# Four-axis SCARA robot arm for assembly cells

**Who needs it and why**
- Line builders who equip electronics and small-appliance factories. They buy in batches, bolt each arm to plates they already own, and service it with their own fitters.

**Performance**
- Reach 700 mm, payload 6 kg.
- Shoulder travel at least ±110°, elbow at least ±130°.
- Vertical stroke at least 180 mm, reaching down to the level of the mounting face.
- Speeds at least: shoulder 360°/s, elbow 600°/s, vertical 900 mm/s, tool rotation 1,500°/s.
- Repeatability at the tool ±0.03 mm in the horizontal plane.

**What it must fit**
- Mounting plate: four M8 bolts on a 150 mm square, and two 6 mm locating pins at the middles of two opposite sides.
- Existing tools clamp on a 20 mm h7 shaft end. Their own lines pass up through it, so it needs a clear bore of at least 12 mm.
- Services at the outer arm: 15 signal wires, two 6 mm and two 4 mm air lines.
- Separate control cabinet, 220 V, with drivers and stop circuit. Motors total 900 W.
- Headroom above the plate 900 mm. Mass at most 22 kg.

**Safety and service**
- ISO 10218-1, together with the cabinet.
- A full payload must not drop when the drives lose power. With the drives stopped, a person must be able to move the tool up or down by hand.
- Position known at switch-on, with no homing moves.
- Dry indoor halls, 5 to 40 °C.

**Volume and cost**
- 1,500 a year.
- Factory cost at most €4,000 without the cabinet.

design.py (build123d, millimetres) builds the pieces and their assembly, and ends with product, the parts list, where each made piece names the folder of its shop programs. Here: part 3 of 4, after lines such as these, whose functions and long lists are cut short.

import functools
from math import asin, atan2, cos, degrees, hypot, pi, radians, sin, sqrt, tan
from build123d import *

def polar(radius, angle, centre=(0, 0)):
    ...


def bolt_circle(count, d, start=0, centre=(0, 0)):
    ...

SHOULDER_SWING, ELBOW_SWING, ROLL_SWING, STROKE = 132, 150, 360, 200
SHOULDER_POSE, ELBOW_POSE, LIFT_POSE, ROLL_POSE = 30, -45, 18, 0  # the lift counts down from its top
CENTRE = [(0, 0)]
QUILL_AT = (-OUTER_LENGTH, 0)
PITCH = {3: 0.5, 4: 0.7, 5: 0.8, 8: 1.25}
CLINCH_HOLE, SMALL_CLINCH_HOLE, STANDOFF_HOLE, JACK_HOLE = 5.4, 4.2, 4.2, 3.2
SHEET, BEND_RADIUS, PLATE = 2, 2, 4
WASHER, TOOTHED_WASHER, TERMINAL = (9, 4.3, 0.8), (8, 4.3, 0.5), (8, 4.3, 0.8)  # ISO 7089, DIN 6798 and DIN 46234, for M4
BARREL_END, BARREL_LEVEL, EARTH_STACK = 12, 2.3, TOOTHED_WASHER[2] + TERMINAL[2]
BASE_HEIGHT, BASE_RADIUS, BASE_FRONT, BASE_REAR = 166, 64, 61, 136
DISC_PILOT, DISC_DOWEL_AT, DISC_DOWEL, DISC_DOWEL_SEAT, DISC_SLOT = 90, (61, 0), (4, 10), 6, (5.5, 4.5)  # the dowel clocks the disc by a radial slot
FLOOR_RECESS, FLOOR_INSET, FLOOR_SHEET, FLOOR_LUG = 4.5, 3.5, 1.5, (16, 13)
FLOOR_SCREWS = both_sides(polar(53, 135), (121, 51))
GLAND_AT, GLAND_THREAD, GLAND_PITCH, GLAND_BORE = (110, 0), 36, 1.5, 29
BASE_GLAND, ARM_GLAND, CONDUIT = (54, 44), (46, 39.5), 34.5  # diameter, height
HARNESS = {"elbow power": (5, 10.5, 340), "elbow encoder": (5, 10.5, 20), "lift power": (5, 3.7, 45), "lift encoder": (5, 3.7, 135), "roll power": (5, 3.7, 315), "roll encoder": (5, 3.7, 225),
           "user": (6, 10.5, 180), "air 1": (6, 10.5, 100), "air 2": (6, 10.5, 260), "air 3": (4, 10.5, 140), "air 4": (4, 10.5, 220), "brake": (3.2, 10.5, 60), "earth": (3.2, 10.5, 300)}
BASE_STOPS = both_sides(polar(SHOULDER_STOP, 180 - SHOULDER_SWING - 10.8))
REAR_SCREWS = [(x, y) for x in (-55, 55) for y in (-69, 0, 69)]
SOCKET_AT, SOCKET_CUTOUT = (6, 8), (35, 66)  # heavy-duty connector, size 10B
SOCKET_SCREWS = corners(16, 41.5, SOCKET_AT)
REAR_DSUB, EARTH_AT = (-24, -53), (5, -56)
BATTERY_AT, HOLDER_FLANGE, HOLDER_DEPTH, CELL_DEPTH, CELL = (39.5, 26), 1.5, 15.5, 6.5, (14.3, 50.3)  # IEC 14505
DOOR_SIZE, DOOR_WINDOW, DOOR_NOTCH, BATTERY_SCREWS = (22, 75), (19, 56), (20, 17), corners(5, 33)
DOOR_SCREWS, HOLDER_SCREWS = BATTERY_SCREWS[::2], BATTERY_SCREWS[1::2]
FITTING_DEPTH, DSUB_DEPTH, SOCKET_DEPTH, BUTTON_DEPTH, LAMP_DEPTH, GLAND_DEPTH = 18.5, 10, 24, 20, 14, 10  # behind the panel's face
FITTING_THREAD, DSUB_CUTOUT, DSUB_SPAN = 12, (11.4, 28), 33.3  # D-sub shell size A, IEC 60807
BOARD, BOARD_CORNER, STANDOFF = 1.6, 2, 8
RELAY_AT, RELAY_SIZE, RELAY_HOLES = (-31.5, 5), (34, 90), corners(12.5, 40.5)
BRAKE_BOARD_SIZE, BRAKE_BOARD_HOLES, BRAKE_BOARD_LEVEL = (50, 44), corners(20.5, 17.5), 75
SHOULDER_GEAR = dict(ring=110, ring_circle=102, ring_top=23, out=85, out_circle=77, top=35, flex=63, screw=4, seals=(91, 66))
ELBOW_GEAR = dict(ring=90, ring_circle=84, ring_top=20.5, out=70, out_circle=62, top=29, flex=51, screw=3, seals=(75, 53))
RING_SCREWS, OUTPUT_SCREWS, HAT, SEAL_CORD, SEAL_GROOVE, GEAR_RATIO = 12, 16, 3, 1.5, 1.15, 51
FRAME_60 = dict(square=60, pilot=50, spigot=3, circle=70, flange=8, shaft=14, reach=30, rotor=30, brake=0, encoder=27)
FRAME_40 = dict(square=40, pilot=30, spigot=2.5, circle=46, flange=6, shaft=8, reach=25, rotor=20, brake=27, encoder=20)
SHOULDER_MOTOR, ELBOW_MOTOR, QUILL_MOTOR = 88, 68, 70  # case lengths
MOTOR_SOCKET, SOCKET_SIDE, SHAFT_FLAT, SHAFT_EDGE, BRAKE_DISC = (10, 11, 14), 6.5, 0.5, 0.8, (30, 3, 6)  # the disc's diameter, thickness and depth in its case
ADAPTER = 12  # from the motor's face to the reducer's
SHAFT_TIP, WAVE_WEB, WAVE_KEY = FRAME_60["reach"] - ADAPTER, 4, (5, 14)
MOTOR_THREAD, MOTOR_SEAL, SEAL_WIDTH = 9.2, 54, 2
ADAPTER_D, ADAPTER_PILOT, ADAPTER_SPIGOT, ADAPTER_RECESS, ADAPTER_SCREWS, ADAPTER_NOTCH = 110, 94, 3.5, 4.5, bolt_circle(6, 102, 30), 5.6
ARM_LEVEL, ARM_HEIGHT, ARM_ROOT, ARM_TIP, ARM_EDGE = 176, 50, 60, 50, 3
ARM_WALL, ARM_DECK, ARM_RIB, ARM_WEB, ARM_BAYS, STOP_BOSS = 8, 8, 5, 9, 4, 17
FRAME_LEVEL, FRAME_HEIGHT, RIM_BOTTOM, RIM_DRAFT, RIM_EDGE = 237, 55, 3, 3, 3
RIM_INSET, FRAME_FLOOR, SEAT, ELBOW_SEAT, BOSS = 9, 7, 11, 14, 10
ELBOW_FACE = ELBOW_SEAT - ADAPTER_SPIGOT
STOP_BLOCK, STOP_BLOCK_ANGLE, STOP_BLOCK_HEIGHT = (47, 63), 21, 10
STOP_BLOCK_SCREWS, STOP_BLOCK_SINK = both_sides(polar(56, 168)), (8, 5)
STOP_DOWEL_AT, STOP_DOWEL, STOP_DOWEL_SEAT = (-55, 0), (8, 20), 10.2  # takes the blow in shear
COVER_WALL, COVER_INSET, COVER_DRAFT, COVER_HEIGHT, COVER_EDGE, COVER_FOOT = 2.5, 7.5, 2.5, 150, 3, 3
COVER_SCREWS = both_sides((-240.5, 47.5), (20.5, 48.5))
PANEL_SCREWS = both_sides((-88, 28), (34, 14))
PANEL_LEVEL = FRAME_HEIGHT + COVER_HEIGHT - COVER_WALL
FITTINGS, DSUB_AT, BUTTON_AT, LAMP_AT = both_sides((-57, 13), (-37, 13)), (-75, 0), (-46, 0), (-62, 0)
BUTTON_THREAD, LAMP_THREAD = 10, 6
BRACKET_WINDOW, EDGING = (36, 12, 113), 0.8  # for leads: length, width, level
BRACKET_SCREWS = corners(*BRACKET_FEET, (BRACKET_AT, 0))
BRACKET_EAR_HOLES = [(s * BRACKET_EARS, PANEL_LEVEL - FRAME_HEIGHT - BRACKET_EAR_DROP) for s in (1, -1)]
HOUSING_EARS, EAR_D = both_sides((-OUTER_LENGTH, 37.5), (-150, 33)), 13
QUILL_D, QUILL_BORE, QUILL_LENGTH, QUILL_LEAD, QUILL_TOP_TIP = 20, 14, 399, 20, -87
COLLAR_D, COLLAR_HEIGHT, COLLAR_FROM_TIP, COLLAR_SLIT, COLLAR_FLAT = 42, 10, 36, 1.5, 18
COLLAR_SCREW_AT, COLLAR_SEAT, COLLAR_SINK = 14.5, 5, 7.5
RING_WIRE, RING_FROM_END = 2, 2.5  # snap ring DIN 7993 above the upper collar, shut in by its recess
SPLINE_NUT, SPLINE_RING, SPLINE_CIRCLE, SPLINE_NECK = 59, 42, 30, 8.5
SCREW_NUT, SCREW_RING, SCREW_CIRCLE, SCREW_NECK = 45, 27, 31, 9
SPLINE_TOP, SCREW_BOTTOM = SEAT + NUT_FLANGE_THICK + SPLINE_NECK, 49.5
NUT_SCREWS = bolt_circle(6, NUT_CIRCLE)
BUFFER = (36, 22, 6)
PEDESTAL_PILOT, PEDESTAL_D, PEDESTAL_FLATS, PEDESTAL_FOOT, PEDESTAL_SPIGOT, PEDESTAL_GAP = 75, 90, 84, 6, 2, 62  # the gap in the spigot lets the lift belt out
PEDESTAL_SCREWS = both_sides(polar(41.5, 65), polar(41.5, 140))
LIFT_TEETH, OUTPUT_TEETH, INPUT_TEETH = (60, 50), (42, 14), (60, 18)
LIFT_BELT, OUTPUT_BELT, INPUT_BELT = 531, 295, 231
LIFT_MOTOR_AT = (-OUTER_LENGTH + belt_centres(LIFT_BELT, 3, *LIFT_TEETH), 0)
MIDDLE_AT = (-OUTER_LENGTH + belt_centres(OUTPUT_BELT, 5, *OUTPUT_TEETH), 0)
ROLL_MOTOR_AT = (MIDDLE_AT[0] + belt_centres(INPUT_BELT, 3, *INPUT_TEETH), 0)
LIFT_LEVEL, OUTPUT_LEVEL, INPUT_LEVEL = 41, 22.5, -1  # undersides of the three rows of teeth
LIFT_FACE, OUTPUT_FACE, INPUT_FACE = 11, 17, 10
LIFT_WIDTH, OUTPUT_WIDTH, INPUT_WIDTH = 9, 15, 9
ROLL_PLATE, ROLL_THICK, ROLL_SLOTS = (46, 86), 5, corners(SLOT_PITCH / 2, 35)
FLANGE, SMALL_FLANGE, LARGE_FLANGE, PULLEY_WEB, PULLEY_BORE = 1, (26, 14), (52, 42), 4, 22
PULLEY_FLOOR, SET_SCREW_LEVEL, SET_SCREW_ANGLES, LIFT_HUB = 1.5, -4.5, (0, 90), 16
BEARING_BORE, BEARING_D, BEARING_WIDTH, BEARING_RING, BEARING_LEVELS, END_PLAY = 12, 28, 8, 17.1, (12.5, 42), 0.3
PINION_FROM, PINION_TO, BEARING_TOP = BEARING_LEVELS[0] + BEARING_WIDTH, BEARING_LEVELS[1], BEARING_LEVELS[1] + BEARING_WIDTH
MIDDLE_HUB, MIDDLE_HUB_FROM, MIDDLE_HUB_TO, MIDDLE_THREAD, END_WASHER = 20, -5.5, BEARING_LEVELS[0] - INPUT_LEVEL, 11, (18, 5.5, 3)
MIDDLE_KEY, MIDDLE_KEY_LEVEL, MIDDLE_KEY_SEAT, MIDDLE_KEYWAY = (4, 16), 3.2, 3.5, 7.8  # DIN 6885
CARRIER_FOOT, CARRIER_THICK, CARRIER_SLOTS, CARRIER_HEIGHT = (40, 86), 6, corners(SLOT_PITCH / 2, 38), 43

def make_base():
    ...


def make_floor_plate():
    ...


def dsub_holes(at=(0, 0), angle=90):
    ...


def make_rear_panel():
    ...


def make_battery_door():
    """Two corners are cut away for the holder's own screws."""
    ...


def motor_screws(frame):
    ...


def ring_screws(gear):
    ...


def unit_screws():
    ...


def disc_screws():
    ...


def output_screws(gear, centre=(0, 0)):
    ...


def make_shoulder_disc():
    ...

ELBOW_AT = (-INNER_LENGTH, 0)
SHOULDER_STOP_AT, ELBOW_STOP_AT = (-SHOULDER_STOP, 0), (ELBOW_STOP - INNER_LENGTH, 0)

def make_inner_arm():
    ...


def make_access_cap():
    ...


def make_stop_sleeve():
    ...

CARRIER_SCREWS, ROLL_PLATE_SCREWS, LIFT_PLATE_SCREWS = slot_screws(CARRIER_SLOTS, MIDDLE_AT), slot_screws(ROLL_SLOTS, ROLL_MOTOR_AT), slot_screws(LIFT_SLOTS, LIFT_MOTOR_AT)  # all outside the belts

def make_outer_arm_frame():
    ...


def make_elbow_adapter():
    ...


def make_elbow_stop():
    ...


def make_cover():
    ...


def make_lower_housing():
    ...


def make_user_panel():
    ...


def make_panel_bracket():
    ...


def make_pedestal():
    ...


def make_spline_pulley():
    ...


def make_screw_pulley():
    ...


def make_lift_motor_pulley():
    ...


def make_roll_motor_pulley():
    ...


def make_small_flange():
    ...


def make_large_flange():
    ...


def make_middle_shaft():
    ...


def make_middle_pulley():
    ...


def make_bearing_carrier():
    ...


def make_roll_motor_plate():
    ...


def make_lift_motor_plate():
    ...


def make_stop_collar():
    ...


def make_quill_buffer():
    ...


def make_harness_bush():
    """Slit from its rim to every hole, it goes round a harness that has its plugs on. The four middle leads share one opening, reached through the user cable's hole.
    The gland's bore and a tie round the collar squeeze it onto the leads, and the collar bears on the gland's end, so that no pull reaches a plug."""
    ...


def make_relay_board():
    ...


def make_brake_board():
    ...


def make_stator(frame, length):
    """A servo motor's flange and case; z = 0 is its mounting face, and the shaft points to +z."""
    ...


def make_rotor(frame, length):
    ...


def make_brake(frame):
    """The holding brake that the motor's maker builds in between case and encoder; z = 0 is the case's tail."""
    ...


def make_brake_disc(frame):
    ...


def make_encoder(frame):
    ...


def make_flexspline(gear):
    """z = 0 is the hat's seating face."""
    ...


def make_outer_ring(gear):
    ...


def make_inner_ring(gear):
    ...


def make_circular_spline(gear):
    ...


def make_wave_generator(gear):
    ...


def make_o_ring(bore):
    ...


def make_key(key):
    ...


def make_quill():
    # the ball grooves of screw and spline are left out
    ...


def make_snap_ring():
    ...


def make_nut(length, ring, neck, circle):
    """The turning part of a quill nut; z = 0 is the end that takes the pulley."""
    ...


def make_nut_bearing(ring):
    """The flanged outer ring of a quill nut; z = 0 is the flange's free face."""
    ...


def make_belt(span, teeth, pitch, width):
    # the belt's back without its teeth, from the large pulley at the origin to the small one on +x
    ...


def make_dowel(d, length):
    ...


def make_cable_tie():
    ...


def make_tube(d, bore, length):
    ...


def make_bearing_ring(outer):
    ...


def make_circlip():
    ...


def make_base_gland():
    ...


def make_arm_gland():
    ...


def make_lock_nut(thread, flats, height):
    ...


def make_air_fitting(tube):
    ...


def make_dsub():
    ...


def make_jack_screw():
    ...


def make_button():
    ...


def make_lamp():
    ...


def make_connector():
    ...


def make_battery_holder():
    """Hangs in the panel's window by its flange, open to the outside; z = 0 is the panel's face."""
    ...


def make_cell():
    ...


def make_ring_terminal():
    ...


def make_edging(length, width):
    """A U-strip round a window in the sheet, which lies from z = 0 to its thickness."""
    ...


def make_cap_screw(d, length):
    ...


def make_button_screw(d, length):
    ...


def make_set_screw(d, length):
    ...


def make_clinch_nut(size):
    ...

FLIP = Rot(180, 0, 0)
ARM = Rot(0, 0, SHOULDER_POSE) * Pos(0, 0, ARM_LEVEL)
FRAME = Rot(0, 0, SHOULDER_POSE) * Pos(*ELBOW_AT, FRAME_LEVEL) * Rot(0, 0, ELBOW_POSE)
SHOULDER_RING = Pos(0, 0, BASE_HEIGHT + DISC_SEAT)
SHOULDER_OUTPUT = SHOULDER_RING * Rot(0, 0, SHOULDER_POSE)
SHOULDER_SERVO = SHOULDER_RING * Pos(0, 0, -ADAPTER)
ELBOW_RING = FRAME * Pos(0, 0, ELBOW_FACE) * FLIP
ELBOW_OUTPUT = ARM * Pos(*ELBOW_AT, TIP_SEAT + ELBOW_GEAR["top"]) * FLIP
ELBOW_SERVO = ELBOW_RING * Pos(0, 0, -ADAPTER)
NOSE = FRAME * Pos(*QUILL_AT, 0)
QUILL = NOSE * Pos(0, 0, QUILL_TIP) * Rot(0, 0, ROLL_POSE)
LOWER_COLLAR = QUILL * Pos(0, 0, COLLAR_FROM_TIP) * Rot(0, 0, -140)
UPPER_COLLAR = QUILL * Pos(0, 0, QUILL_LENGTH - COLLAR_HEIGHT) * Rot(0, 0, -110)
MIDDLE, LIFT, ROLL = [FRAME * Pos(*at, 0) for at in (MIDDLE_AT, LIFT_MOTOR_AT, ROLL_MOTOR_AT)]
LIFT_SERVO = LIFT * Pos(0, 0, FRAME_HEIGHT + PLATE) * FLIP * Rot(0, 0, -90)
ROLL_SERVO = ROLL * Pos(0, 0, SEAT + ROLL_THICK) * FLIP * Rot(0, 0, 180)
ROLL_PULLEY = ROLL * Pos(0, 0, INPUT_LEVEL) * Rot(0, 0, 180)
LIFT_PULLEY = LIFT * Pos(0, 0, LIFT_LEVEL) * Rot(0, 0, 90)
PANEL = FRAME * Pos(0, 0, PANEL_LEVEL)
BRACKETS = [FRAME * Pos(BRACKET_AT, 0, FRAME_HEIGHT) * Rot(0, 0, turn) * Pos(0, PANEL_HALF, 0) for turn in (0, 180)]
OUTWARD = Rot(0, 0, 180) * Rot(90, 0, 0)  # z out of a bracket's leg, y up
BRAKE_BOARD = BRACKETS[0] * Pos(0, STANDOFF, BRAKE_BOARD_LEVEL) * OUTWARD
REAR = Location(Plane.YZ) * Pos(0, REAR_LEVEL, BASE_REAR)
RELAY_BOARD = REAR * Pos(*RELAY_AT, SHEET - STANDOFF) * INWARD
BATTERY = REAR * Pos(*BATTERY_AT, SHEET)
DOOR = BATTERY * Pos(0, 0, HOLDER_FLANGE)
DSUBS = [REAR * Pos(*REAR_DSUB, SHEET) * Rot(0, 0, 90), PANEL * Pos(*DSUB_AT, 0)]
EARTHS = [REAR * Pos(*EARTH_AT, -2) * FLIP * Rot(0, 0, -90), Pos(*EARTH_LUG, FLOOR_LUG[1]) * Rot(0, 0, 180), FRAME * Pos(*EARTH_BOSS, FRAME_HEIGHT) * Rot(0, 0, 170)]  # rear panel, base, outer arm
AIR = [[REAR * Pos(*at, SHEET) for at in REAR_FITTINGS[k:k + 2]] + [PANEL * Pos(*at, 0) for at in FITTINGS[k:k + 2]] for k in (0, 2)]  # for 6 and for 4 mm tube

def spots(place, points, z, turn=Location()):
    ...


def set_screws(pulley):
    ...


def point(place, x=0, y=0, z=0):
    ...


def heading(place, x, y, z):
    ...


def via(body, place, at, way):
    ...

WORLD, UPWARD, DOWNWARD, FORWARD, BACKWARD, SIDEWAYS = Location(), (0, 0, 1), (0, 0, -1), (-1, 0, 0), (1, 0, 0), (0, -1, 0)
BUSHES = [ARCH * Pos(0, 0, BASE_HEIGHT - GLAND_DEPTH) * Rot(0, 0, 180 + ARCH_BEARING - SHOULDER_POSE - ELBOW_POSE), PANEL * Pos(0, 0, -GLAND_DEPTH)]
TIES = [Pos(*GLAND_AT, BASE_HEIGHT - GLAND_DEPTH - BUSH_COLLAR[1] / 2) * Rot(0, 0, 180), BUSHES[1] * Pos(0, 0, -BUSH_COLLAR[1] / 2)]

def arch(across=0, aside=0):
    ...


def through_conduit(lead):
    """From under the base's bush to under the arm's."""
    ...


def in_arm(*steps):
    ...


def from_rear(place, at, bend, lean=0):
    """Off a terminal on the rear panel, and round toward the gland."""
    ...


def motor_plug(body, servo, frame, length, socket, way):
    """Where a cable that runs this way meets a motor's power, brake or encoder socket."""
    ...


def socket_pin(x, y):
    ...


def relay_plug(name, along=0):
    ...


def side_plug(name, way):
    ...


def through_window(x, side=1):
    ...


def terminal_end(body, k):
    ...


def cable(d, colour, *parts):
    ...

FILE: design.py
def cables():
    power, signal, air, thin, earth = "orange plastic", "green plastic", "blue plastic", "grey plastic", "#9acd32 plastic"
    top, roll_x, lift_x = PANEL_LEVEL, ROLL_MOTOR_AT[0], LIFT_MOTOR_AT[0]
    shoulder, elbow, lift, roll = [functools.partial(motor_plug, *motor) for motor in (
        ("base", SHOULDER_SERVO, FRAME_60, SHOULDER_MOTOR), ("outer arm", ELBOW_SERVO, FRAME_60, ELBOW_MOTOR), ("outer arm", LIFT_SERVO, FRAME_40, QUILL_MOTOR), ("outer arm", ROLL_SERVO, FRAME_40, QUILL_MOTOR))]
    return [
        cable(CONDUIT, "black plastic", arch(), [via("outer arm", PANEL, (0, 0, ARM_GLAND[1] - 18), DOWNWARD)]),
        cable(5, power, [via("base", REAR, socket_pin(10, -16), DOWNWARD)], shoulder("power", FORWARD)),
        cable(5, signal, [via("base", RELAY_BOARD, relay_plug("J1"), UPWARD)], shoulder("encoder", FORWARD)),
        cable(5, power, from_rear(REAR, socket_pin(-8, -24), 34), through_conduit("elbow power"), elbow("power", UPWARD)),
        cable(5, signal, from_rear(RELAY_BOARD, relay_plug("J2"), 30), through_conduit("elbow encoder"), elbow("encoder", UPWARD)),
        cable(5, power, from_rear(REAR, socket_pin(-1, -16), 28), through_conduit("lift power"), in_arm(((2.6, 2.6, 160), DOWNWARD), ((-28, 14, 131), (-1, 0.4, -0.25))), lift("power", SIDEWAYS)),
        cable(5, signal, from_rear(RELAY_BOARD, relay_plug("J3"), 24), through_conduit("lift encoder"), in_arm(((-2.6, 2.6, 166), DOWNWARD), ((-30, 15, 142), (-1, 0.45, 0)), ((-64, 25, 154), (-1, 0, 0.65))), lift("encoder", SIDEWAYS)),
        cable(5, power, from_rear(REAR, socket_pin(6, -8), 22), through_conduit("roll power"),
              in_arm(((2.6, -2.6, 160), DOWNWARD), ((-28, -14, 132), (-1, -0.4, 0)), ((lift_x, -31, 148), (-1, 0, 0.3)), ((roll_x + 4, -10, 158), (-1, 0.7, -0.1)), ((roll_x - 25, SOCKET_SIDE, 128), DOWNWARD)), roll("power", UPWARD)),
        cable(5, signal, from_rear(RELAY_BOARD, relay_plug("J4"), 20, -0.4), through_conduit("roll encoder"),
              in_arm(((-2.6, -2.6, 166), DOWNWARD), ((-30, -14, 142), (-1, -0.45, 0)), ((lift_x, -24.5, 143), FORWARD), ((roll_x - 4, -15, 149), (-1, 0.45, 0))), roll("encoder", UPWARD)),
        cable(6, thin, from_rear(DSUBS[0], (0, 0, -DSUB_DEPTH), 52), through_conduit("user"), in_arm(((-43, 0, 162), FORWARD)), [via("outer arm", DSUBS[1], (0, 0, -DSUB_DEPTH), UPWARD)]),
        *[cable(d, air, from_rear(AIR[k][n], (0, 0, -FITTING_DEPTH), 42 - 12 * k - 6 * n), [via("base", WORLD, (98 + 3 * n, 17 + 7 * k, 118), (0.4, -0.35, 1))], through_conduit(f"air {2 * k + n + 1}"),
                in_arm(((*polar(*HARNESS[f"air {2 * k + n + 1}"][1:]), 184), DOWNWARD), ((FITTINGS[2 * k][0] / 2 - 2 - 2 * k, -side * (12 - 2 * k), low), (-1, -side * 0.15, 0))), [via("outer arm", AIR[k][2 + n], (0, 0, -FITTING_DEPTH), UPWARD)])
          for k, (d, low) in enumerate(((6, 158), (4, 169))) for n, side in enumerate((-1, 1))],
        cable(3.2, thin, from_rear(REAR, socket_pin(-10, 4), 16), through_conduit("brake"), in_arm(((-14, 17, 171), (-1, 0.3, -0.15))), through_window(-32), side_plug("supply", -1)),
        cable(3.2, earth, from_rear(REAR, socket_pin(-2, 4), 16), through_conduit("earth"), in_arm(((-14, -17, 171), (-1, -0.3, -0.15))), through_window(-32, -1),
              in_arm(((-45, -46, 161), (-1, 0, -0.6)), ((-155, -44, 76), DOWNWARD)), terminal_end("outer arm", 2)),
        cable(3, earth, [via("base", REAR, socket_pin(4, -28), DOWNWARD), *[via("base", WORLD, at, way) for at, way in (((103, 20, 64), (0, 1, -0.2)), ((114, 30, 60), (1, 0, -0.2)), ((126, 19, 56), (0.25, -1, -0.2)))]],
              terminal_end("base", 0)),
        cable(3, earth, [via("base", REAR, socket_pin(-4, -29), DOWNWARD), via("base", WORLD, (94, 1, 40), DOWNWARD)], terminal_end("base", 1)),
        cable(5, signal, [via("base", RELAY_BOARD, relay_plug("controller"), UPWARD), via("base", WORLD, (94, -9, 109), (0, 1, 0)), via("base", REAR, socket_pin(8, 17), UPWARD)]),
        *[cable(1.5, colour, [via("base", BATTERY, (0, end * CELL[1] / 2, -HOLDER_DEPTH), DOWNWARD), via("base", WORLD, (88, 5, 134 + 3 * end), (0, -1, 0)), via("base", RELAY_BOARD, relay_plug("battery", -end), DOWNWARD)])
          for colour, end in (("red plastic", 1), ("black plastic", -1))],
        cable(2, thin, in_arm(((*BUTTON_AT, top - BUTTON_DEPTH), DOWNWARD), ((-46, 12, 171), (0, 1, -0.1))), through_window(-46), side_plug("button", -1)),
        cable(2, thin, in_arm(((*LAMP_AT, top - LAMP_DEPTH), DOWNWARD), ((-64, 16, 172), (0.1, 1, -0.1))), through_window(-56), side_plug("lamp", -1)),
        cable(2, thin, side_plug("lift brake", -1), in_arm(((-66, 46, 94), FORWARD), ((-90, 46, 118), (-0.3, 0, 1)), ((lift_x - SOCKET_SIDE, 42, 138), UPWARD)), lift("brake", FORWARD)),
        cable(2, thin, side_plug("roll brake", -1), in_arm(((-62, 46, 87), FORWARD), ((roll_x - 10, 32, 100), (-1, -0.3, 0.1)), ((roll_x - 44, 8, 106), SIDEWAYS)), roll("brake", FORWARD)),
    ]


if __name__ == "__main__":
    stator_150, rotor_150, encoder_40, encoder_60 = make_stator(FRAME_40, QUILL_MOTOR), make_rotor(FRAME_40, QUILL_MOTOR), make_encoder(FRAME_40), make_encoder(FRAME_60)
    cap, sleeve, bracket, collar, buffer = make_access_cap(), make_stop_sleeve(), make_panel_bracket(), make_stop_collar(), make_quill_buffer()
    small_flange, large_flange, wave_key, brake, brake_disc = make_small_flange(), make_large_flange(), make_key(WAVE_KEY), make_brake(FRAME_40), make_brake_disc(FRAME_40)
    outer_ring, inner_ring, dsub, jack_screw = make_bearing_ring(True), make_bearing_ring(False), make_dsub(), make_jack_screw()
    fitting_6, fitting_4, fitting_nut = make_air_fitting(6), make_air_fitting(4), make_lock_nut(FITTING_THREAD, 14, 4)
    clinch_nut, standoff, set_screw = make_clinch_nut(4), make_tube(STANDOFF_HOLE, 3, STANDOFF), make_set_screw(3, 4)
    m3x16, m3x30, m4x10, m4x12, m4x16, m4x30, m4x40, m5x12, m8x12 = [make_cap_screw(*size) for size in ((3, 16), (3, 30), (4, 10), (4, 12), (4, 16), (4, 30), (4, 40), (5, 12), (8, 12))]
    button_m3x8, button_m4x8, button_m4x10 = [make_button_screw(*size) for size in ((3, 8), (4, 8), (4, 10))]
    swing_stops = [ARM * Pos(*SHOULDER_STOP_AT, 0) * FLIP, ARM * Pos(*ELBOW_STOP_AT, ARM_HEIGHT)]
    key_place = Pos(FRAME_60["shaft"] / 2 - 3, 0, FRAME_60["reach"] - 1 - WAVE_KEY[1] / 2)
    ears = [place * Pos(x, 0, z) * OUTWARD for place in BRACKETS for x, z in BRACKET_EAR_HOLES]
    slot_seats = spots(FRAME, CARRIER_SCREWS, SEAT + CARRIER_THICK) + spots(FRAME, ROLL_PLATE_SCREWS, SEAT + ROLL_THICK) + spots(FRAME, LIFT_PLATE_SCREWS, FRAME_HEIGHT + PLATE)
    bearings, end_washer = [MIDDLE * Pos(0, 0, level) for level in BEARING_LEVELS], MIDDLE * Pos(0, 0, INPUT_LEVEL + MIDDLE_HUB_FROM - END_WASHER[2])
    seal_level, motor_seal = SEAL_GROOVE / 2, make_o_ring(MOTOR_SEAL)
    washer, toothed_washer, terminal = make_tube(*WASHER), make_tube(*TOOTHED_WASHER), make_ring_terminal()
    nut_m3, small_clinch_nut, bush, tie, edging = make_lock_nut(3, 5.5, 2.4), make_clinch_nut(3), make_harness_bush(), make_cable_tie(), make_edging(*BRACKET_WINDOW[:2])

    assembly = Compound(children=[
        WORLD * make_base(),  # Base-1
        Pos(0, 0, FLOOR_RECESS - FLOOR_SHEET) * make_floor_plate(),  # Floor plate-1
        *[p * button_m4x8 for p in spots(WORLD, FLOOR_SCREWS, FLOOR_RECESS - FLOOR_SHEET, FLIP)],  # Floor screw, thread lock
        *[p * m8x12 for p in spots(WORLD, BASE_STOPS, BASE_HEIGHT) + swing_stops],  # Stop screw
        *[p * sleeve for p in swing_stops],  # Stop buffer
        Pos(*GLAND_AT, BASE_HEIGHT) * make_base_gland(),  # Base gland-1
        *[p * bush for p in BUSHES],  # Harness bush
        *[p * tie for p in TIES],  # Cable tie
        REAR * make_rear_panel(),  # Rear panel-1
        *[p * button_m4x10 for p in spots(REAR, REAR_SCREWS, SHEET)],  # Rear panel screw, thread lock
        REAR * Pos(*SOCKET_AT, SHEET) * make_connector(),  # Robot connector-1
        *[p * m4x10 for p in spots(REAR, SOCKET_SCREWS, SHEET + 4)],  # Connector screw
        REAR * Pos(*EARTH_AT, SHEET) * button_m4x10,  # Earth stud, thread lock-1
        *[p * toothed_washer for p in EARTHS],  # Toothed washer
        *[p * Pos(0, 0, TOOTHED_WASHER[2]) * terminal for p in EARTHS],  # Earth terminal
        EARTHS[0] * Pos(0, 0, EARTH_STACK) * make_lock_nut(4, 7, 3.2),  # Earth nut-1
        *[p * Pos(0, 0, EARTH_STACK) * button_m4x8 for p in EARTHS[1:]],  # Earth screw, thread lock
        *[p * clinch_nut for p in spots(REAR, [*SOCKET_SCREWS, EARTH_AT], 0, FLIP) + spots(PANEL, PANEL_SCREWS, -SHEET, FLIP) + [e * Pos(0, 0, -SHEET) * FLIP for e in ears]],  # Clinch nut
        *[p * standoff for p in spots(RELAY_BOARD, RELAY_HOLES, -STANDOFF) + spots(BRAKE_BOARD, BRAKE_BOARD_HOLES, -STANDOFF)],  # Standoff
        RELAY_BOARD * make_relay_board(),  # Encoder battery board-1
        BRAKE_BOARD * make_brake_board(),  # Brake release board-1
        *[p * button_m3x8 for p in spots(RELAY_BOARD, RELAY_HOLES, BOARD) + spots(BRAKE_BOARD, BRAKE_BOARD_HOLES, BOARD)],  # Board screw
        BATTERY * make_battery_holder(),  # Battery holder-1
        *[p * button_m3x8 for p in spots(DOOR, HOLDER_SCREWS, 0)],  # Holder screw, locking patch
        DOOR * make_battery_door(),  # Battery door-1
        *[p * button_m3x8 for p in spots(DOOR, DOOR_SCREWS, SHEET)],  # Door screw, thread lock
        *[p * small_clinch_nut for p in spots(BATTERY, BATTERY_SCREWS, -SHEET, FLIP)],  # Door nut
        BATTERY * Pos(0, -CELL[1] / 2, -CELL_DEPTH) * Rot(-90, 0, 0) * make_cell(),  # Encoder backup cell-1
        *[p * dsub for p in DSUBS],  # User socket
        *[p * jack_screw for place in DSUBS for p in spots(place, dsub_holes(), 1)],  # Jack screw
        *[p * nut_m3 for place in DSUBS for p in spots(place, dsub_holes(), -SHEET, FLIP)],  # Jack nut
        *[p * fitting_6 for p in AIR[0]],  # Large air fitting
        *[p * fitting_4 for p in AIR[1]],  # Small air fitting
        *[p * Pos(0, 0, -SHEET) * FLIP * fitting_nut for p in AIR[0] + AIR[1]],  # Fitting nut

        Pos(0, 0, BASE_HEIGHT) * make_shoulder_disc(),  # Shoulder disc-1
        Pos(*DISC_DOWEL_AT, BASE_HEIGHT - DISC_DOWEL_SEAT) * make_dowel(*DISC_DOWEL),  # Disc dowel-1
        *[p * m4x40 for p in spots(SHOULDER_RING, disc_screws(), SHOULDER_GEAR["ring_top"])],  # Disc screw
        SHOULDER_SERVO * make_stator(FRAME_60, SHOULDER_MOTOR),  # Shoulder motor stator-1
        SHOULDER_SERVO * make_rotor(FRAME_60, SHOULDER_MOTOR),  # Shoulder motor rotor-1
        SHOULDER_SERVO * Pos(0, 0, -SHOULDER_MOTOR) * encoder_60,  # Shoulder encoder-1
        SHOULDER_RING * make_flexspline(SHOULDER_GEAR),  # Shoulder flexspline-1
        SHOULDER_RING * make_outer_ring(SHOULDER_GEAR),  # Shoulder cross roller bearing outer ring-1
        SHOULDER_OUTPUT * make_inner_ring(SHOULDER_GEAR),  # Shoulder cross roller bearing inner ring-1

        SHOULDER_OUTPUT * make_circular_spline(SHOULDER_GEAR),  # Shoulder circular spline-1
        SHOULDER_RING * make_wave_generator(SHOULDER_GEAR),  # Shoulder wave generator-1
        SHOULDER_RING * Pos(0, 0, -seal_level) * make_o_ring(SHOULDER_GEAR["seals"][0]),  # Shoulder hat O-ring-1
        SHOULDER_OUTPUT * Pos(0, 0, SHOULDER_GEAR["top"] - seal_level) * make_o_ring(SHOULDER_GEAR["seals"][1]),  # Shoulder output O-ring-1
        *[p * m4x30 for p in spots(SHOULDER_RING, unit_screws(), SHOULDER_GEAR["ring_top"])],  # Shoulder ring screw
        *[p * m4x16 for p in spots(SHOULDER_OUTPUT, output_screws(SHOULDER_GEAR), SHOULDER_GEAR["top"] + ARM_WEB)],  # Shoulder output screw
        *[servo * Pos(0, 0, seal_level) * motor_seal for servo in (SHOULDER_SERVO, ELBOW_SERVO)],  # Motor O-ring
        *[servo * key_place * wave_key for servo in (SHOULDER_SERVO, ELBOW_SERVO)],  # Motor key
        *[ring * Pos(0, 0, SHAFT_TIP + WAVE_WEB) * m4x12 for ring in (SHOULDER_RING, ELBOW_RING)],  # Wave generator screw, thread lock
        *[p * m4x16 for servo in (SHOULDER_SERVO, ELBOW_SERVO) for p in spots(servo, motor_screws(FRAME_60), -FRAME_60["flange"], FLIP)],  # Large motor screw

        ARM * make_inner_arm(),  # Inner arm-1
        ARM * Pos(0, 0, ARM_HEIGHT) * cap,  # Access cap-1
        ARM * Pos(*ELBOW_AT, 0) * FLIP * cap,  # Access cap-2

        FRAME * make_outer_arm_frame(),  # Outer arm frame-1
        FRAME * Pos(0, 0, ELBOW_FACE) * make_elbow_adapter(),  # Elbow adapter-1
        *[p * m4x16 for p in spots(FRAME, ADAPTER_SCREWS, ELBOW_FACE + ADAPTER)],  # Adapter screw
        ELBOW_SERVO * make_stator(FRAME_60, ELBOW_MOTOR),  # Elbow motor stator-1
        ELBOW_SERVO * make_rotor(FRAME_60, ELBOW_MOTOR),  # Elbow motor rotor-1
        ELBOW_SERVO * Pos(0, 0, -ELBOW_MOTOR) * encoder_60,  # Elbow encoder-1
        ELBOW_RING * make_flexspline(ELBOW_GEAR),  # Elbow flexspline-1
        ELBOW_RING * make_outer_ring(ELBOW_GEAR),  # Elbow cross roller bearing outer ring-1
        ELBOW_OUTPUT * make_inner_ring(ELBOW_GEAR),  # Elbow cross roller bearing inner ring-1
        ELBOW_OUTPUT * make_circular_spline(ELBOW_GEAR),  # Elbow circular spline-1
        ELBOW_RING * make_wave_generator(ELBOW_GEAR),  # Elbow wave generator-1
        ELBOW_RING * Pos(0, 0, -seal_level) * make_o_ring(ELBOW_GEAR["seals"][0]),  # Elbow hat O-ring-1
        ELBOW_OUTPUT * Pos(0, 0, ELBOW_GEAR["top"] + seal_level) * make_o_ring(ELBOW_GEAR["seals"][1]),  # Elbow output O-ring-1
        *[p * m3x30 for p in spots(ELBOW_RING, ring_screws(ELBOW_GEAR), ELBOW_GEAR["ring_top"])],  # Elbow ring screw
        *[p * m3x16 for p in spots(ELBOW_OUTPUT, output_screws(ELBOW_GEAR), ELBOW_GEAR["top"] + ARM_WEB)],  # Elbow output screw
        FRAME * Pos(0, 0, -STOP_BLOCK_HEIGHT) * make_elbow_stop(),  # Elbow stop-1
        FRAME * Pos(*STOP_DOWEL_AT, STOP_DOWEL_SEAT - STOP_DOWEL[1]) * make_dowel(*STOP_DOWEL),  # Stop dowel-1
        *[p * m4x16 for p in spots(FRAME, STOP_BLOCK_SCREWS, STOP_BLOCK_SINK[1] - STOP_BLOCK_HEIGHT, FLIP)],  # Elbow stop screw

        QUILL * make_quill(),  # Quill-1
        NOSE * Pos(0, 0, SPLINE_TOP) * FLIP * make_nut(SPLINE_NUT, SPLINE_RING, SPLINE_NECK, SPLINE_CIRCLE),  # Spline nut-1
        NOSE * Pos(0, 0, SPLINE_TOP - SPLINE_NECK) * FLIP * make_nut_bearing(SPLINE_RING),  # Spline nut bearing-1
        NOSE * Pos(0, 0, SCREW_BOTTOM) * make_nut(SCREW_NUT, SCREW_RING, SCREW_NECK, SCREW_CIRCLE),  # Ball screw nut-1
        NOSE * Pos(0, 0, SCREW_BOTTOM + SCREW_NECK) * make_nut_bearing(SCREW_RING),  # Ball screw nut bearing-1
        *[p * m4x12 for p in spots(NOSE, NUT_SCREWS, SPLINE_TOP - SPLINE_NECK) + spots(NOSE, NUT_SCREWS, SCREW_BOTTOM + SCREW_NECK, FLIP)],  # Nut flange screw
        NOSE * Pos(0, 0, FRAME_HEIGHT) * make_pedestal(),  # Nut pedestal-1
        *[p * m4x12 for p in spots(NOSE, PEDESTAL_SCREWS, FRAME_HEIGHT + PEDESTAL_FOOT)],  # Pedestal screw
        NOSE * Pos(0, 0, OUTPUT_LEVEL) * make_spline_pulley(),  # Spline pulley-1
        NOSE * Pos(0, 0, LIFT_LEVEL) * make_screw_pulley(),  # Screw pulley-1
        *[p * m4x10 for p in spots(NOSE, bolt_circle(6, SPLINE_CIRCLE), SPLINE_TOP + PULLEY_WEB) + spots(NOSE, bolt_circle(6, SCREW_CIRCLE), SCREW_BOTTOM - PULLEY_WEB, FLIP)],  # Pulley screw
        NOSE * Pos(0, 0, SPLINE_TOP - SPLINE_NUT - BUFFER[2]) * buffer,  # Quill buffer-1
        NOSE * Pos(0, 0, SCREW_BOTTOM + SCREW_NUT) * buffer,  # Quill buffer-2
        *[p * collar for p in (LOWER_COLLAR, UPPER_COLLAR)],  # Stop collar
        UPPER_COLLAR * Pos(0, 0, COLLAR_HEIGHT - RING_FROM_END) * Rot(0, 0, 180) * make_snap_ring(),  # Snap ring-1
        *[p * Pos(COLLAR_SCREW_AT, COLLAR_SEAT, COLLAR_HEIGHT / 2) * Rot(-90, 0, 0) * m4x16 for p in (LOWER_COLLAR, UPPER_COLLAR)],  # Collar screw

        MIDDLE * Pos(0, 0, SEAT) * make_bearing_carrier(),  # Bearing carrier-1
        *[p * washer for p in slot_seats],  # Slot washer
        *[p * Pos(0, 0, WASHER[2]) * m4x16 for p in slot_seats[:4]],  # Carrier screw
        *[p * outer_ring for p in bearings],  # Bearing outer ring
        *[p * inner_ring for p in bearings],  # Bearing inner ring
        MIDDLE * Pos(0, 0, BEARING_TOP + END_PLAY + 0.05) * make_circlip(),  # Circlip-1
        MIDDLE * Pos(0, 0, OUTPUT_LEVEL) * make_middle_shaft(),  # Middle pulley shaft-1
        MIDDLE * Pos(MIDDLE_KEY_SEAT, 0, MIDDLE_KEY_LEVEL) * make_key(MIDDLE_KEY),  # Pulley key-1
        MIDDLE * Pos(0, 0, INPUT_LEVEL) * make_middle_pulley(),  # Middle pulley-1
        end_washer * make_tube(*END_WASHER),  # End washer-1
        end_washer * FLIP * m5x12,  # End screw, thread lock-1
        *[p * Pos(0, 0, z) * small_flange for p, face in ((MIDDLE * Pos(0, 0, OUTPUT_LEVEL), OUTPUT_FACE), (ROLL_PULLEY, INPUT_FACE)) for z in (-FLANGE, face)],  # Small pulley flange

        ROLL * Pos(0, 0, SEAT) * make_roll_motor_plate(),  # Roll motor plate-1
        LIFT * Pos(0, 0, FRAME_HEIGHT) * make_lift_motor_plate(),  # Lift motor plate-1
        *[p * Pos(0, 0, WASHER[2]) * m4x12 for p in slot_seats[4:]],  # Plate screw
        *[servo * stator_150 for servo in (ROLL_SERVO, LIFT_SERVO)],  # Quill motor stator
        *[servo * rotor_150 for servo in (ROLL_SERVO, LIFT_SERVO)],  # Quill motor rotor
        ROLL_SERVO * Pos(0, 0, -QUILL_MOTOR) * brake,  # Roll brake-1
        ROLL_SERVO * Pos(0, 0, -QUILL_MOTOR) * brake_disc,  # Roll brake disc-1
        LIFT_SERVO * Pos(0, 0, -QUILL_MOTOR) * brake,  # Lift brake-1
        LIFT_SERVO * Pos(0, 0, -QUILL_MOTOR) * brake_disc,  # Lift brake disc-1
        *[servo * Pos(0, 0, -QUILL_MOTOR - FRAME_40["brake"]) * encoder_40 for servo in (ROLL_SERVO, LIFT_SERVO)],  # Quill motor encoder
        *[p * m4x10 for servo in (ROLL_SERVO, LIFT_SERVO) for p in spots(servo, motor_screws(FRAME_40), -FRAME_40["flange"], FLIP)],  # Small motor screw
        ROLL_PULLEY * make_roll_motor_pulley(),  # Roll motor pulley-1
        LIFT_PULLEY * make_lift_motor_pulley(),  # Lift motor pulley-1
        *[LIFT_PULLEY * Pos(0, 0, z) * large_flange for z in (-FLANGE, LIFT_FACE)],  # Large pulley flange
        *[p * set_screw for p in set_screws(ROLL_PULLEY) + set_screws(LIFT_PULLEY)],  # Set screw, thread lock
        NOSE * Pos(0, 0, LIFT_LEVEL + (LIFT_FACE - LIFT_WIDTH) / 2) * make_belt(LIFT_MOTOR_AT[0] - QUILL_AT[0], LIFT_TEETH, 3, LIFT_WIDTH),  # Lift belt-1
        NOSE * Pos(0, 0, OUTPUT_LEVEL + (OUTPUT_FACE - OUTPUT_WIDTH) / 2) * make_belt(MIDDLE_AT[0] - QUILL_AT[0], OUTPUT_TEETH, 5, OUTPUT_WIDTH),  # Roll output belt-1
        MIDDLE * Pos(0, 0, INPUT_LEVEL + (INPUT_FACE - INPUT_WIDTH) / 2) * make_belt(ROLL_MOTOR_AT[0] - MIDDLE_AT[0], INPUT_TEETH, 3, INPUT_WIDTH),  # Roll input belt-1

        FRAME * make_lower_housing(),  # Lower housing-1
        *[p * button_m4x10 for p in spots(FRAME, HOUSING_EARS, -COVER_FOOT, FLIP)],  # Housing screw, locking patch
        *[p * bracket for p in BRACKETS],  # Panel bracket
        *[p * Pos(0, 0, BRACKET_WINDOW[2]) * OUTWARD * edging for p in BRACKETS],  # Long edging
        *[p * button_m4x10 for p in spots(FRAME, BRACKET_SCREWS, FRAME_HEIGHT + SHEET)],  # Bracket screw, thread lock
        PANEL * make_user_panel(),  # User panel-1
        *[e * Pos(0, 0, SHEET) * button_m4x8 for e in ears],  # User panel screw, thread lock
        PANEL * Rot(0, 0, -13) * make_arm_gland(),  # Arm gland-1
        PANEL * Pos(0, 0, -SHEET) * FLIP * make_lock_nut(GLAND_THREAD, 44, 6),  # Gland nut-1
        PANEL * Pos(*BUTTON_AT, 0) * make_button(),  # Brake release button-1
        PANEL * Pos(*BUTTON_AT, -SHEET) * FLIP * make_lock_nut(BUTTON_THREAD, 12, 2.5),  # Button nut-1
        PANEL * Pos(*LAMP_AT, 0) * make_lamp(),  # Power lamp-1
        PANEL * Pos(*LAMP_AT, -SHEET) * FLIP * make_lock_nut(LAMP_THREAD, 8, 2),  # Lamp nut-1
        FRAME * Pos(0, 0, FRAME_HEIGHT) * make_cover(),  # Main cover-1
        *[p * button_m4x10 for p in spots(FRAME, COVER_SCREWS, FRAME_HEIGHT + COVER_FOOT)],  # Cover foot screw, locking patch
        *[p * button_m4x8 for p in spots(PANEL, PANEL_SCREWS, COVER_WALL)],  # Cover top screw, locking patch
    ])

    def copies(name, last, first=1):
        return [f"{name}-{k}" for k in range(first, last + 1)]

    def one(*names):
        return [f"{name}-1" for name in names]

    def made(name, material, finish, **more):
        return {name: {"folder": name.lower().replace(" ", "_"), "material": material, "finish": finish, **more}}

    def unit(bought, parts, **more):
        return {name: {"bought": bought, "finish": finish, "material": "steel", "grams": grams, **more, **(extra[0] if extra else {})} for name, finish, grams, *extra in parts}

    def standard(bought, *names, **more):
        return {name: {"bought": bought, **more} for name in names}

    def threads(d, z0, z1, at=CENTRE, male=False, pitch=None):
        return {"threads": [{"male": male, "d": d, "pitch": pitch or PITCH[d], "from": [x, y, z0], "to": [x, y, z1]} for x, y in at]}

    def servo(joint, watts, torque, frame, grams, brakes=()):
        end = [threads(4, frame["reach"], frame["reach"] - 12)] if frame is FRAME_60 else []
        names = [f"{joint} motor stator", f"{joint} motor rotor", f"{joint} encoder" if frame is FRAME_60 else f"{joint} motor encoder"]
        built_in = [part for axis in brakes for part in ((f"{axis} brake", "dark grey paint", 210), (f"{axis} brake disc", "#8a6a3a plastic", 10))]
        return unit(f"AC servo motor 220 V {watts} W, {torque} N m rated, 6500 rpm, {frame['square']} mm frame, shaft seal, 17-bit absolute encoder" + (f", spring-applied holding brake 24 V 6 W, {torque} N m" if brakes else ""),
                    [(names[0], "dark grey paint", grams[0]), (names[1], "steel", grams[1], *end), (names[2], "black plastic", grams[2], {"material": "PA6-GF30"}), *built_in])

    def reducer(joint, size, gear, grams):
        return unit(f"strain wave reducer SHG-{size}-50, size {size}, 50:1, hat type with sealed cross roller bearing", [
            (f"{joint} flexspline", "steel", grams[0]), (f"{joint} cross roller bearing outer ring", "steel", grams[1]), (f"{joint} cross roller bearing inner ring", "steel", grams[2]),
            (f"{joint} circular spline", "blackened steel", grams[3], threads(gear["screw"], gear["top"], gear["ring_top"], output_screws(gear))), (f"{joint} wave generator", "steel", grams[4])])

    def gear_parts(joint):
        return one(*[f"{joint} {part}" for part in ("flexspline", "cross roller bearing outer ring", "cross roller bearing inner ring", "circular spline", "wave generator")])

    def quill_motor(k):
        axis = ("Roll", "Lift")[k - 1]
        return [f"Quill motor {part}-{k}" for part in ("stator", "rotor", "encoder")] + one(f"{axis} brake", f"{axis} brake disc")

    def put(names, way=None, travel=40, place=WORLD):
        return {"put": names, **({"from": heading(place, *way), "travel": travel} if way else {})}

    def group(name, *steps):
        return {"group": name, "steps": list(steps)}

    def hinge(name, on, moves, place, **more):
        return {"name": name, "type": "hinge", "on": on, "moves": moves, "at": point(place), "axis": [0, 0, 1], **more}

    def arm_drive(joint, k, ring, way, screws):
        """O-ring into the adapter's groove and reducer into its recess, then the motor with its key into the wave generator."""
        back = [-v for v in way]
        motor = one(f"{joint} motor stator", f"{joint} motor rotor", f"{joint} encoder")
        return [put(one(f"{joint} hat O-ring"), way), put(gear_parts(joint), way), put(copies(f"{joint} ring screw", screws), way), put([f"Motor O-ring-{k}"], back),
                group(f"{joint} motor", put(motor), put([f"Motor key-{k}"], BACKWARD, 15, ring)), put([f"@{joint} motor"], back),
                put(copies("Large motor screw", 4 * k, 4 * k - 3), back, 100), put([f"Wave generator screw, thread lock-{k}"], way)]

    def radial(names, pulley):
        return [put([name], (*polar(1, angle), 0), 15, pulley) for name, angle in zip(names, SET_SCREW_ANGLES)]

    def fittings(first, way):
        back = [-v for v in way]
        return [step for size, nuts in (("Large", 0), ("Small", 4)) for k in (first, first + 1) for step in (put([f"{size} air fitting-{k}"], way, 30), put([f"Fitting nut-{nuts + k}"], back, 25))]

    def lock_slots(first, names, travel):
        return [put(copies("Slot washer", first + 3, first), UPWARD, travel), put(names, UPWARD, travel)]

    def earth_point(k, way, last):
        return [put([name], way, 20) for name in (f"Toothed washer-{k}", f"Earth terminal-{k}", last)]

    def belt(name):
        return {"put": [f"{name}-1"], "in_place": "wound"}  # an endless belt, laid round the small pulley and slid slack onto the large one, which has no flanges

    def tied(name):
        return {"put": [name], "in_place": "tied"}

    white, bar, sheet = "white paint", "aluminium 6061-T6", "steel DC01"
    casting = "aluminium A356"
    product = {
        "name": "Four-axis SCARA robot arm, 700 mm reach, 6 kg payload",
        "yearly": 1500,
        "pieces": {
            **made("Base", casting, white), **made("Inner arm", casting, white), **made("Outer arm frame", casting, white),
            **made("Main cover", "ABS", "white plastic"), **made("Lower housing", "ABS", "#d8d8d8 plastic"), **made("Access cap", "ABS", "white plastic"),
            **made("Shoulder disc", bar, white), **made("Elbow adapter", bar, "aluminium"), **made("Nut pedestal", bar, "aluminium"), **made("Bearing carrier", bar, "aluminium"), **made("Elbow stop", bar, "aluminium"),
            **made("Spline pulley", bar, "aluminium"), **made("Screw pulley", bar, "aluminium"), **made("Middle pulley", bar, "aluminium"), **made("Lift motor pulley", bar, "aluminium"), **made("Roll motor pulley", bar, "aluminium"),
            **made("Small pulley flange", bar, "aluminium"), **made("Large pulley flange", bar, "aluminium"), **made("Middle pulley shaft", "aluminium 7075-T6", "aluminium"),
            **made("Stop collar", "free-cutting steel 11SMnPb30", "nickel"), **made("Stop buffer", "TPU", "#e8e4d8 plastic"), **made("Quill buffer", "rubber NBR", "black rubber"), **made("Harness bush", "rubber NBR", "black rubber"),
            **made("Rear panel", sheet, "zinc steel"), **made("Battery door", sheet, "zinc steel"), **made("Floor plate", sheet, "zinc steel"), **made("User panel", sheet, "blackened steel"), **made("Panel bracket", sheet, "zinc steel"),
            **made("Roll motor plate", "mild steel S235", "zinc steel"), **made("Lift motor plate", "mild steel S235", "zinc steel"),
            **made("Encoder battery board", "FR4", "green plastic"), **made("Brake release board", "FR4", "green plastic"),
            **servo("Shoulder", 400, 1.27, FRAME_60, (900, 300, 100)), **servo("Elbow", 200, 0.64, FRAME_60, (600, 200, 100)), **servo("Quill", 150, 0.48, FRAME_40, (400, 120, 40), ("Roll", "Lift")),
            **reducer("Shoulder", 25, SHOULDER_GEAR, (130, 500, 300, 180, 200)), **reducer("Elbow", 20, ELBOW_GEAR, (90, 300, 190, 100, 130)),
            **unit("rotary ball screw spline 20 x 20 mm lead, hollow, with a sealed angular contact bearing on each nut", [
                ("Quill", "chrome", 500), ("Spline nut", "steel", 330, threads(4, 0, 8, bolt_circle(6, SPLINE_CIRCLE))), ("Spline nut bearing", "steel", 200),
                ("Ball screw nut", "steel", 250, threads(4, 0, 8, bolt_circle(6, SCREW_CIRCLE))), ("Ball screw nut bearing", "steel", 160)]),
            **unit(f"toothed belt 3GT, 3 mm pitch, {LIFT_BELT} long, {LIFT_WIDTH} wide", [("Lift belt", "black rubber", 12)], material="rubber"),
            **unit(f"toothed belt 5GT, 5 mm pitch, {OUTPUT_BELT} long, {OUTPUT_WIDTH} wide", [("Roll output belt", "black rubber", 18)], material="rubber"),
            **unit(f"toothed belt 3GT, 3 mm pitch, {INPUT_BELT} long, {INPUT_WIDTH} wide", [("Roll input belt", "black rubber", 6)], material="rubber"),
            **unit("straight conduit gland M36 x 1.5 for 34.5 conduit", [("Base gland", "black plastic", 55, threads(GLAND_THREAD, 0, -GLAND_DEPTH, male=True, pitch=GLAND_PITCH))], material="PA6"),
            **unit("swivel conduit gland M36 x 1.5 for 34.5 conduit", [("Arm gland", "black plastic", 40, threads(GLAND_THREAD, 0, -GLAND_DEPTH, male=True, pitch=GLAND_PITCH))], material="PA6"),
            **unit("lock nut M36 x 1.5", [("Gland nut", "nickel", 30, threads(GLAND_THREAD, 0, 6, pitch=GLAND_PITCH))], material="brass"),
            **unit("push-in bulkhead union for 6 mm air tube, M12 x 1", [("Large air fitting", "nickel", 18, threads(FITTING_THREAD, 0, -14, male=True, pitch=1))], material="brass"),
            **unit("push-in bulkhead union for 4 mm air tube, M12 x 1", [("Small air fitting", "nickel", 20, threads(FITTING_THREAD, 0, -14, male=True, pitch=1))], material="brass"),
            **unit("lock nut M12 x 1", [("Fitting nut", "nickel", 2, threads(FITTING_THREAD, 0, 4, pitch=1))], material="brass"),
            **unit("D-sub socket, 15 pins, 30 V 1 A", [("User socket", "nickel", 10)]),
            **unit("D-sub jack screw M3 x 8", [("Jack screw", "nickel", 1, threads(3, 0, -8, male=True))], material="brass"),
            **unit("heavy-duty connector size 10B, bulkhead housing with 42 pins, 250 V 10 A, and earth contact", [("Robot connector", "grey paint", 190)], material="aluminium"),
            **unit("push button, momentary, 24 V 1 A, M10 x 0.75", [("Brake release button", "grey plastic", 6, threads(BUTTON_THREAD, 0, -9, male=True, pitch=0.75))], material="PA6"),
            **unit("lock nut M10 x 0.75", [("Button nut", "nickel", 1, threads(BUTTON_THREAD, 0, 2.5, pitch=0.75))], material="brass"),
            **unit("panel LED lamp, amber, 10 mA, M6 x 0.5", [("Power lamp", "#e0a030 plastic", 3, threads(LAMP_THREAD, 0, -LAMP_DEPTH, male=True, pitch=0.5))], material="PC"),
            **unit("lock nut M6 x 0.5", [("Lamp nut", "nickel", 0.4, threads(LAMP_THREAD, 0, 2, pitch=0.5))], material="brass"),
            **unit("panel-mount clip holder for one AA cell, with leads and two-pin plug", [("Battery holder", "black plastic", 6)], material="PP"),
            **unit("primary cell ER14505, 3.6 V 2.4 Ah", [("Encoder backup cell", "#6a3d9a plastic", 18)]),
            **unit("parallel key DIN 6885 A 5 x 5 x 14", [("Motor key", "steel", 2.5)]), **unit("parallel key DIN 6885 A 4 x 4 x 16", [("Pulley key", "steel", 1.9)]),
            **unit("circlip DIN 472 28 x 1.2", [("Circlip", "blackened steel", 1.8)], flexible=True, material="spring steel"),
            **unit("round wire snap ring DIN 7993 A 20", [("Snap ring", "steel", 1.5)], flexible=True, material="spring steel"), **unit("cable tie 4.8 x 200", [("Cable tie", "black plastic", 0.9)], flexible=True, material="PA6"),
            **unit("grommet edging for 2 mm sheet, cut to length", [("Long edging", "black plastic", 0.7)], flexible=True, material="HDPE"),
            **unit("crimp ring terminal DIN 46234 4-2.5, tinned", [("Earth terminal", "nickel", 0.8)], material="copper"), **unit("toothed lock washer DIN 6798 A 4.3", [("Toothed washer", "zinc steel", 0.1)]),
            **unit("shaft end washer 5.5 x 18 x 3, hardened", [("End washer", "blackened steel", 5.4)]),
            **standard("BEARING 6001", "Bearing outer ring", "Bearing inner ring"), **standard("ISO2338 4x10", "Disc dowel"), **standard("ISO2338 8x20", "Stop dowel"),
            **{f"{joint} {face} O-ring": {"bought": f"ORING {bore}x{SEAL_CORD}"} for joint, gear in (("Shoulder", SHOULDER_GEAR), ("Elbow", ELBOW_GEAR)) for face, bore in zip(("hat", "output"), gear["seals"])},
            **standard(f"ORING {MOTOR_SEAL}x{SEAL_CORD}", "Motor O-ring"), **standard("ISO7089 M4", "Slot washer"), **standard("ISO4032 M3", "Jack nut"), **standard("ISO4032 M4", "Earth nut"),
            **standard("CLINCH M4", "Clinch nut"), **standard("CLINCH M3", "Door nut"), **standard("STANDOFF M3x8", "Standoff"), **standard("ISO4026 M3x4", "Set screw, thread lock"),
            **standard("ISO4762 M3x16", "Elbow output screw"), **standard("ISO4762 M3x30", "Elbow ring screw"),
            **standard("ISO4762 M4x10", "Connector screw", "Pulley screw", "Small motor screw"),
            **standard("ISO4762 M4x12", "Wave generator screw, thread lock", "Nut flange screw", "Pedestal screw", "Plate screw"),
            **standard("ISO4762 M4x16", "Shoulder output screw", "Large motor screw", "Adapter screw", "Elbow stop screw", "Collar screw", "Carrier screw"),
            **standard("ISO4762 M4x30", "Shoulder ring screw"), **standard("ISO4762 M4x40", "Disc screw"), **standard("ISO4762 M5x12", "End screw, thread lock"), **standard("ISO4762 M8x12", "Stop screw", finish="zinc steel"),
            **standard("ISO7380 M3x8", "Board screw", "Door screw, thread lock", "Holder screw, locking patch"), **standard("ISO7380 M4x8", "Floor screw, thread lock", "Earth screw, thread lock", "User panel screw, thread lock", "Cover top screw, locking patch", finish="zinc steel"),
            **standard("ISO7380 M4x10", "Rear panel screw, thread lock", "Earth stud, thread lock", "Housing screw, locking patch", "Bracket screw, thread lock", "Cover foot screw, locking patch", finish="zinc steel"),
        },
        "bodies": {
            "base": ["Base-1"],
            "shoulder rotor": one("Shoulder motor rotor", "Shoulder wave generator", "Motor key", "Wave generator screw, thread lock"),
            "inner arm": [*one("Inner arm", *[f"{joint} {part}" for joint in ("Shoulder", "Elbow") for part in ("cross roller bearing inner ring", "circular spline", "output O-ring")]),
                          *copies("Shoulder output screw", OUTPUT_SCREWS), *copies("Elbow output screw", OUTPUT_SCREWS), *copies("Access cap", 2), *copies("Stop screw", 4, 3), *copies("Stop buffer", 2)],
            "elbow rotor": [*one("Elbow motor rotor", "Elbow wave generator"), "Motor key-2", "Wave generator screw, thread lock-2"],
            "outer arm": [
                *one("Outer arm frame", "Elbow adapter", "Elbow motor stator", "Elbow encoder", "Elbow flexspline", "Elbow cross roller bearing outer ring", "Elbow hat O-ring", "Elbow stop", "Stop dowel", "Spline nut bearing",
                     "Ball screw nut bearing", "Nut pedestal", "Bearing carrier", "Circlip", "Roll motor plate", "Lift motor plate", "Roll brake", "Lift brake", "Lift belt", "Roll output belt", "Roll input belt",
                     "Lower housing", "User panel", "Arm gland", "Gland nut", "Brake release button", "Button nut", "Power lamp", "Lamp nut", "Main cover", "Brake release board"),
                *[name for piece, last, first in (
                    ("Adapter screw", 6, 1), ("Elbow ring screw", RING_SCREWS, 1), ("Large motor screw", 8, 5), ("Elbow stop screw", 2, 1), ("Nut flange screw", 12, 1), ("Pedestal screw", 4, 1), ("Carrier screw", 4, 1),
                    ("Bearing outer ring", 2, 1), ("Plate screw", 8, 1), ("Quill motor stator", 2, 1), ("Quill motor encoder", 2, 1), ("Small motor screw", 8, 1),
                    ("Housing screw, locking patch", 4, 1), ("Panel bracket", 2, 1), ("Bracket screw, thread lock", 4, 1), ("User panel screw, thread lock", 4, 1), ("Cover foot screw, locking patch", 4, 1), ("Cover top screw, locking patch", 4, 1),
                    ("Clinch nut", 13, 6), ("Standoff", 8, 5), ("Board screw", 8, 5), ("User socket", 2, 2), ("Jack screw", 4, 3), ("Large air fitting", 4, 3), ("Small air fitting", 4, 3),
                    ("Fitting nut", 4, 3), ("Fitting nut", 8, 7), ("Jack nut", 4, 3), ("Slot washer", 12, 1), ("Motor O-ring", 2, 2), ("Harness bush", 2, 2), ("Cable tie", 2, 2), ("Long edging", 2, 1),
                    ("Toothed washer", 3, 3), ("Earth terminal", 3, 3), ("Earth screw, thread lock", 2, 2)) for name in copies(piece, last, first)]],
            "spline nut": [*one("Spline nut", "Spline pulley", "Quill buffer"), *copies("Pulley screw", 6)],
            "quill": [*one("Quill", "Snap ring"), *copies("Stop collar", 2), *copies("Collar screw", 2)],
            "screw nut": [*one("Ball screw nut", "Screw pulley"), "Quill buffer-2", *copies("Pulley screw", 12, 7)],
            "middle shaft": [*one("Middle pulley shaft", "Pulley key", "Middle pulley", "End washer", "End screw, thread lock"), *copies("Bearing inner ring", 2), *copies("Small pulley flange", 2)],
            "roll rotor": [*one("Quill motor rotor", "Roll motor pulley", "Roll brake disc"), *copies("Small pulley flange", 4, 3), *copies("Set screw, thread lock", 2)],
            "lift rotor": ["Quill motor rotor-2", *one("Lift motor pulley", "Lift brake disc"), *copies("Large pulley flange", 2), *copies("Set screw, thread lock", 4, 3)],
        },
        # Cap screws go in with thread locker: M3 at 2 N m, M4 at 4 (2.5 in a casting), M5 at 5, M8 at 12. Button heads take 1.5; set screws and those that clamp plastic or a board 0.6.
        "joins": [
            *[[name, host, "press"] for names, host in (
                (copies("Clinch nut", 5) + copies("Door nut", 4) + copies("Standoff", 4), "Rear panel-1"), (copies("Clinch nut", 13, 6), "User panel-1"), (copies("Standoff", 8, 5), "Panel bracket-1"),
                (["Stop buffer-1"], "Stop screw-3"), (["Stop buffer-2"], "Stop screw-4"), (["Disc dowel-1"], "Base-1"), (["Stop dowel-1"], "Outer arm frame-1"),
                (copies("Small pulley flange", 2), "Middle pulley shaft-1"), (copies("Small pulley flange", 4, 3), "Roll motor pulley-1"), (copies("Large pulley flange", 2), "Lift motor pulley-1"),
                (["Harness bush-1"], "Base gland-1"), (["Harness bush-2"], "Arm gland-1")) for name in names],
            ["Quill buffer-1", "Spline nut-1", "glue"], ["Quill buffer-2", "Ball screw nut-1", "glue"],
            ["Stop collar-1", "Quill-1", "clamp"], ["Stop collar-2", "Quill-1", "clamp"], ["Encoder backup cell-1", "Battery holder-1", "snap"], ["Circlip-1", "Bearing carrier-1", "snap"],
            *[[name, "Inner arm-1", "snap"] for name in copies("Access cap", 2)],
            ["Long edging-1", "Panel bracket-1", "snap"], ["Long edging-2", "Panel bracket-2", "snap"], ["Snap ring-1", "Quill-1", "snap"],
            *[[f"Cable tie-{k}", f"Harness bush-{k}", "tie"] for k in (1, 2)],
        ],
        # Zeros, after a flat cell or a repair: shoulder and elbow by the gauge pin, lift by the upper collar on its buffer, roll by a straightedge on the quill's flat.
        "joints": [
            hinge("shoulder", "base", "inner arm", SHOULDER_RING, range=[-SHOULDER_SWING - SHOULDER_POSE, SHOULDER_SWING - SHOULDER_POSE]),
            hinge("elbow", "inner arm", "outer arm", FRAME, range=[-ELBOW_SWING - ELBOW_POSE, ELBOW_SWING - ELBOW_POSE]),
            hinge("roll", "outer arm", "spline nut", NOSE, range=[-ROLL_SWING - ROLL_POSE, ROLL_SWING - ROLL_POSE]),
            {"name": "lift", "type": "slide", "on": "spline nut", "moves": "quill", "at": point(NOSE), "axis": [0, 0, 1], "range": [LIFT_POSE - STROKE, LIFT_POSE]},
            hinge("shoulder rotor", "base", "shoulder rotor", SHOULDER_SERVO), hinge("elbow rotor", "outer arm", "elbow rotor", ELBOW_SERVO),
            hinge("screw nut", "outer arm", "screw nut", NOSE * Pos(0, 0, SCREW_BOTTOM)), hinge("lift rotor", "outer arm", "lift rotor", LIFT_SERVO),
            hinge("middle shaft", "outer arm", "middle shaft", MIDDLE * Pos(0, 0, SEAT)), hinge("roll rotor", "outer arm", "roll rotor", ROLL_SERVO),
        ],
        "couples": [
            {"follows": "shoulder rotor", "drive": "shoulder", "ratio": GEAR_RATIO, "between": one("Shoulder wave generator", "Shoulder circular spline"), "unit": True},
            {"follows": "elbow rotor", "drive": "elbow", "ratio": -GEAR_RATIO, "between": one("Elbow wave generator", "Elbow circular spline"), "unit": True},
            {"follows": "screw nut", "drive": "lift", "ratio": -360 / QUILL_LEAD, "between": one("Ball screw nut", "Quill"), "unit": True},  # it also turns 1:1 with roll, or the quill would spiral
            {"follows": "lift rotor", "drive": "screw nut", "between": one("Lift motor pulley", "Screw pulley"), "belt": "Lift belt-1"},
            {"follows": "middle shaft", "drive": "roll", "between": one("Middle pulley shaft", "Spline pulley"), "belt": "Roll output belt-1"},
            {"follows": "roll rotor", "drive": "middle shaft", "between": one("Roll motor pulley", "Middle pulley"), "belt": "Roll input belt-1"},
        ],
        # Motor x ratio x efficiency: shoulder 1.27 x 51 x 0.74 at 3570 rpm, elbow 0.64 x 51 x 0.74 at 6120 rpm, both peaks as the reducers allow;
        # lift 0.48 x 1.2 x 0.9 on the 20 lead at 3960 rpm, roll 0.48 x 10 x 0.9 at 3330 rpm.
        # The quill stays up only while both nuts are held: the lift brake holds 181 N against the 65 N of quill and payload, the roll brake 4.8 N m against their 0.21.
        "drives": [
            {"joint": "shoulder", "by": one("Shoulder motor stator", "Shoulder motor rotor"), "rated": 48, "peak": 127, "speed": 420},
            {"joint": "elbow", "by": one("Elbow motor stator", "Elbow motor rotor"), "rated": 24, "peak": 73, "speed": 720},
            {"joint": "lift", "by": quill_motor(2)[:2], "rated": 160, "peak": 450, "speed": 1100, "brake": True, "with": "roll"},
            {"joint": "roll", "by": quill_motor(1)[:2], "rated": 4.3, "peak": 12, "speed": 2000, "brake": True},
        ],
        "tools": [{"on": "Quill-1", "at": point(QUILL), "payload_kg": 6}],
        # The cabinet holds the four servo drivers, the 24 V supply and the stop circuit, which cuts the drivers and lets the brakes close. All rails enter at the robot connector:
        #   motor power, 220 V three-phase from each driver, in the orange cables: shoulder 2.8 A (8.4 peak), elbow 1.6 A (4.8), lift and roll 1.4 A (4.2) each
        #   5 V 0.4 A from the drivers, with four data pairs, to the encoder battery board; from there one green cable to each encoder, with 3.6 V from the backup cell
        #   24 V 0.55 A, the brake output and the power signal in the thin grey cable to the brake release board; from there one lead each to lift brake, roll brake, button and lamp
        #   earth to a screw of its own on rear panel, base and outer arm, and to each motor in its power cable; 15 user wires (30 V 1 A) between the two D-sub sockets; four air tubes (0.59 MPa) between the fittings
        "cables": cables(),
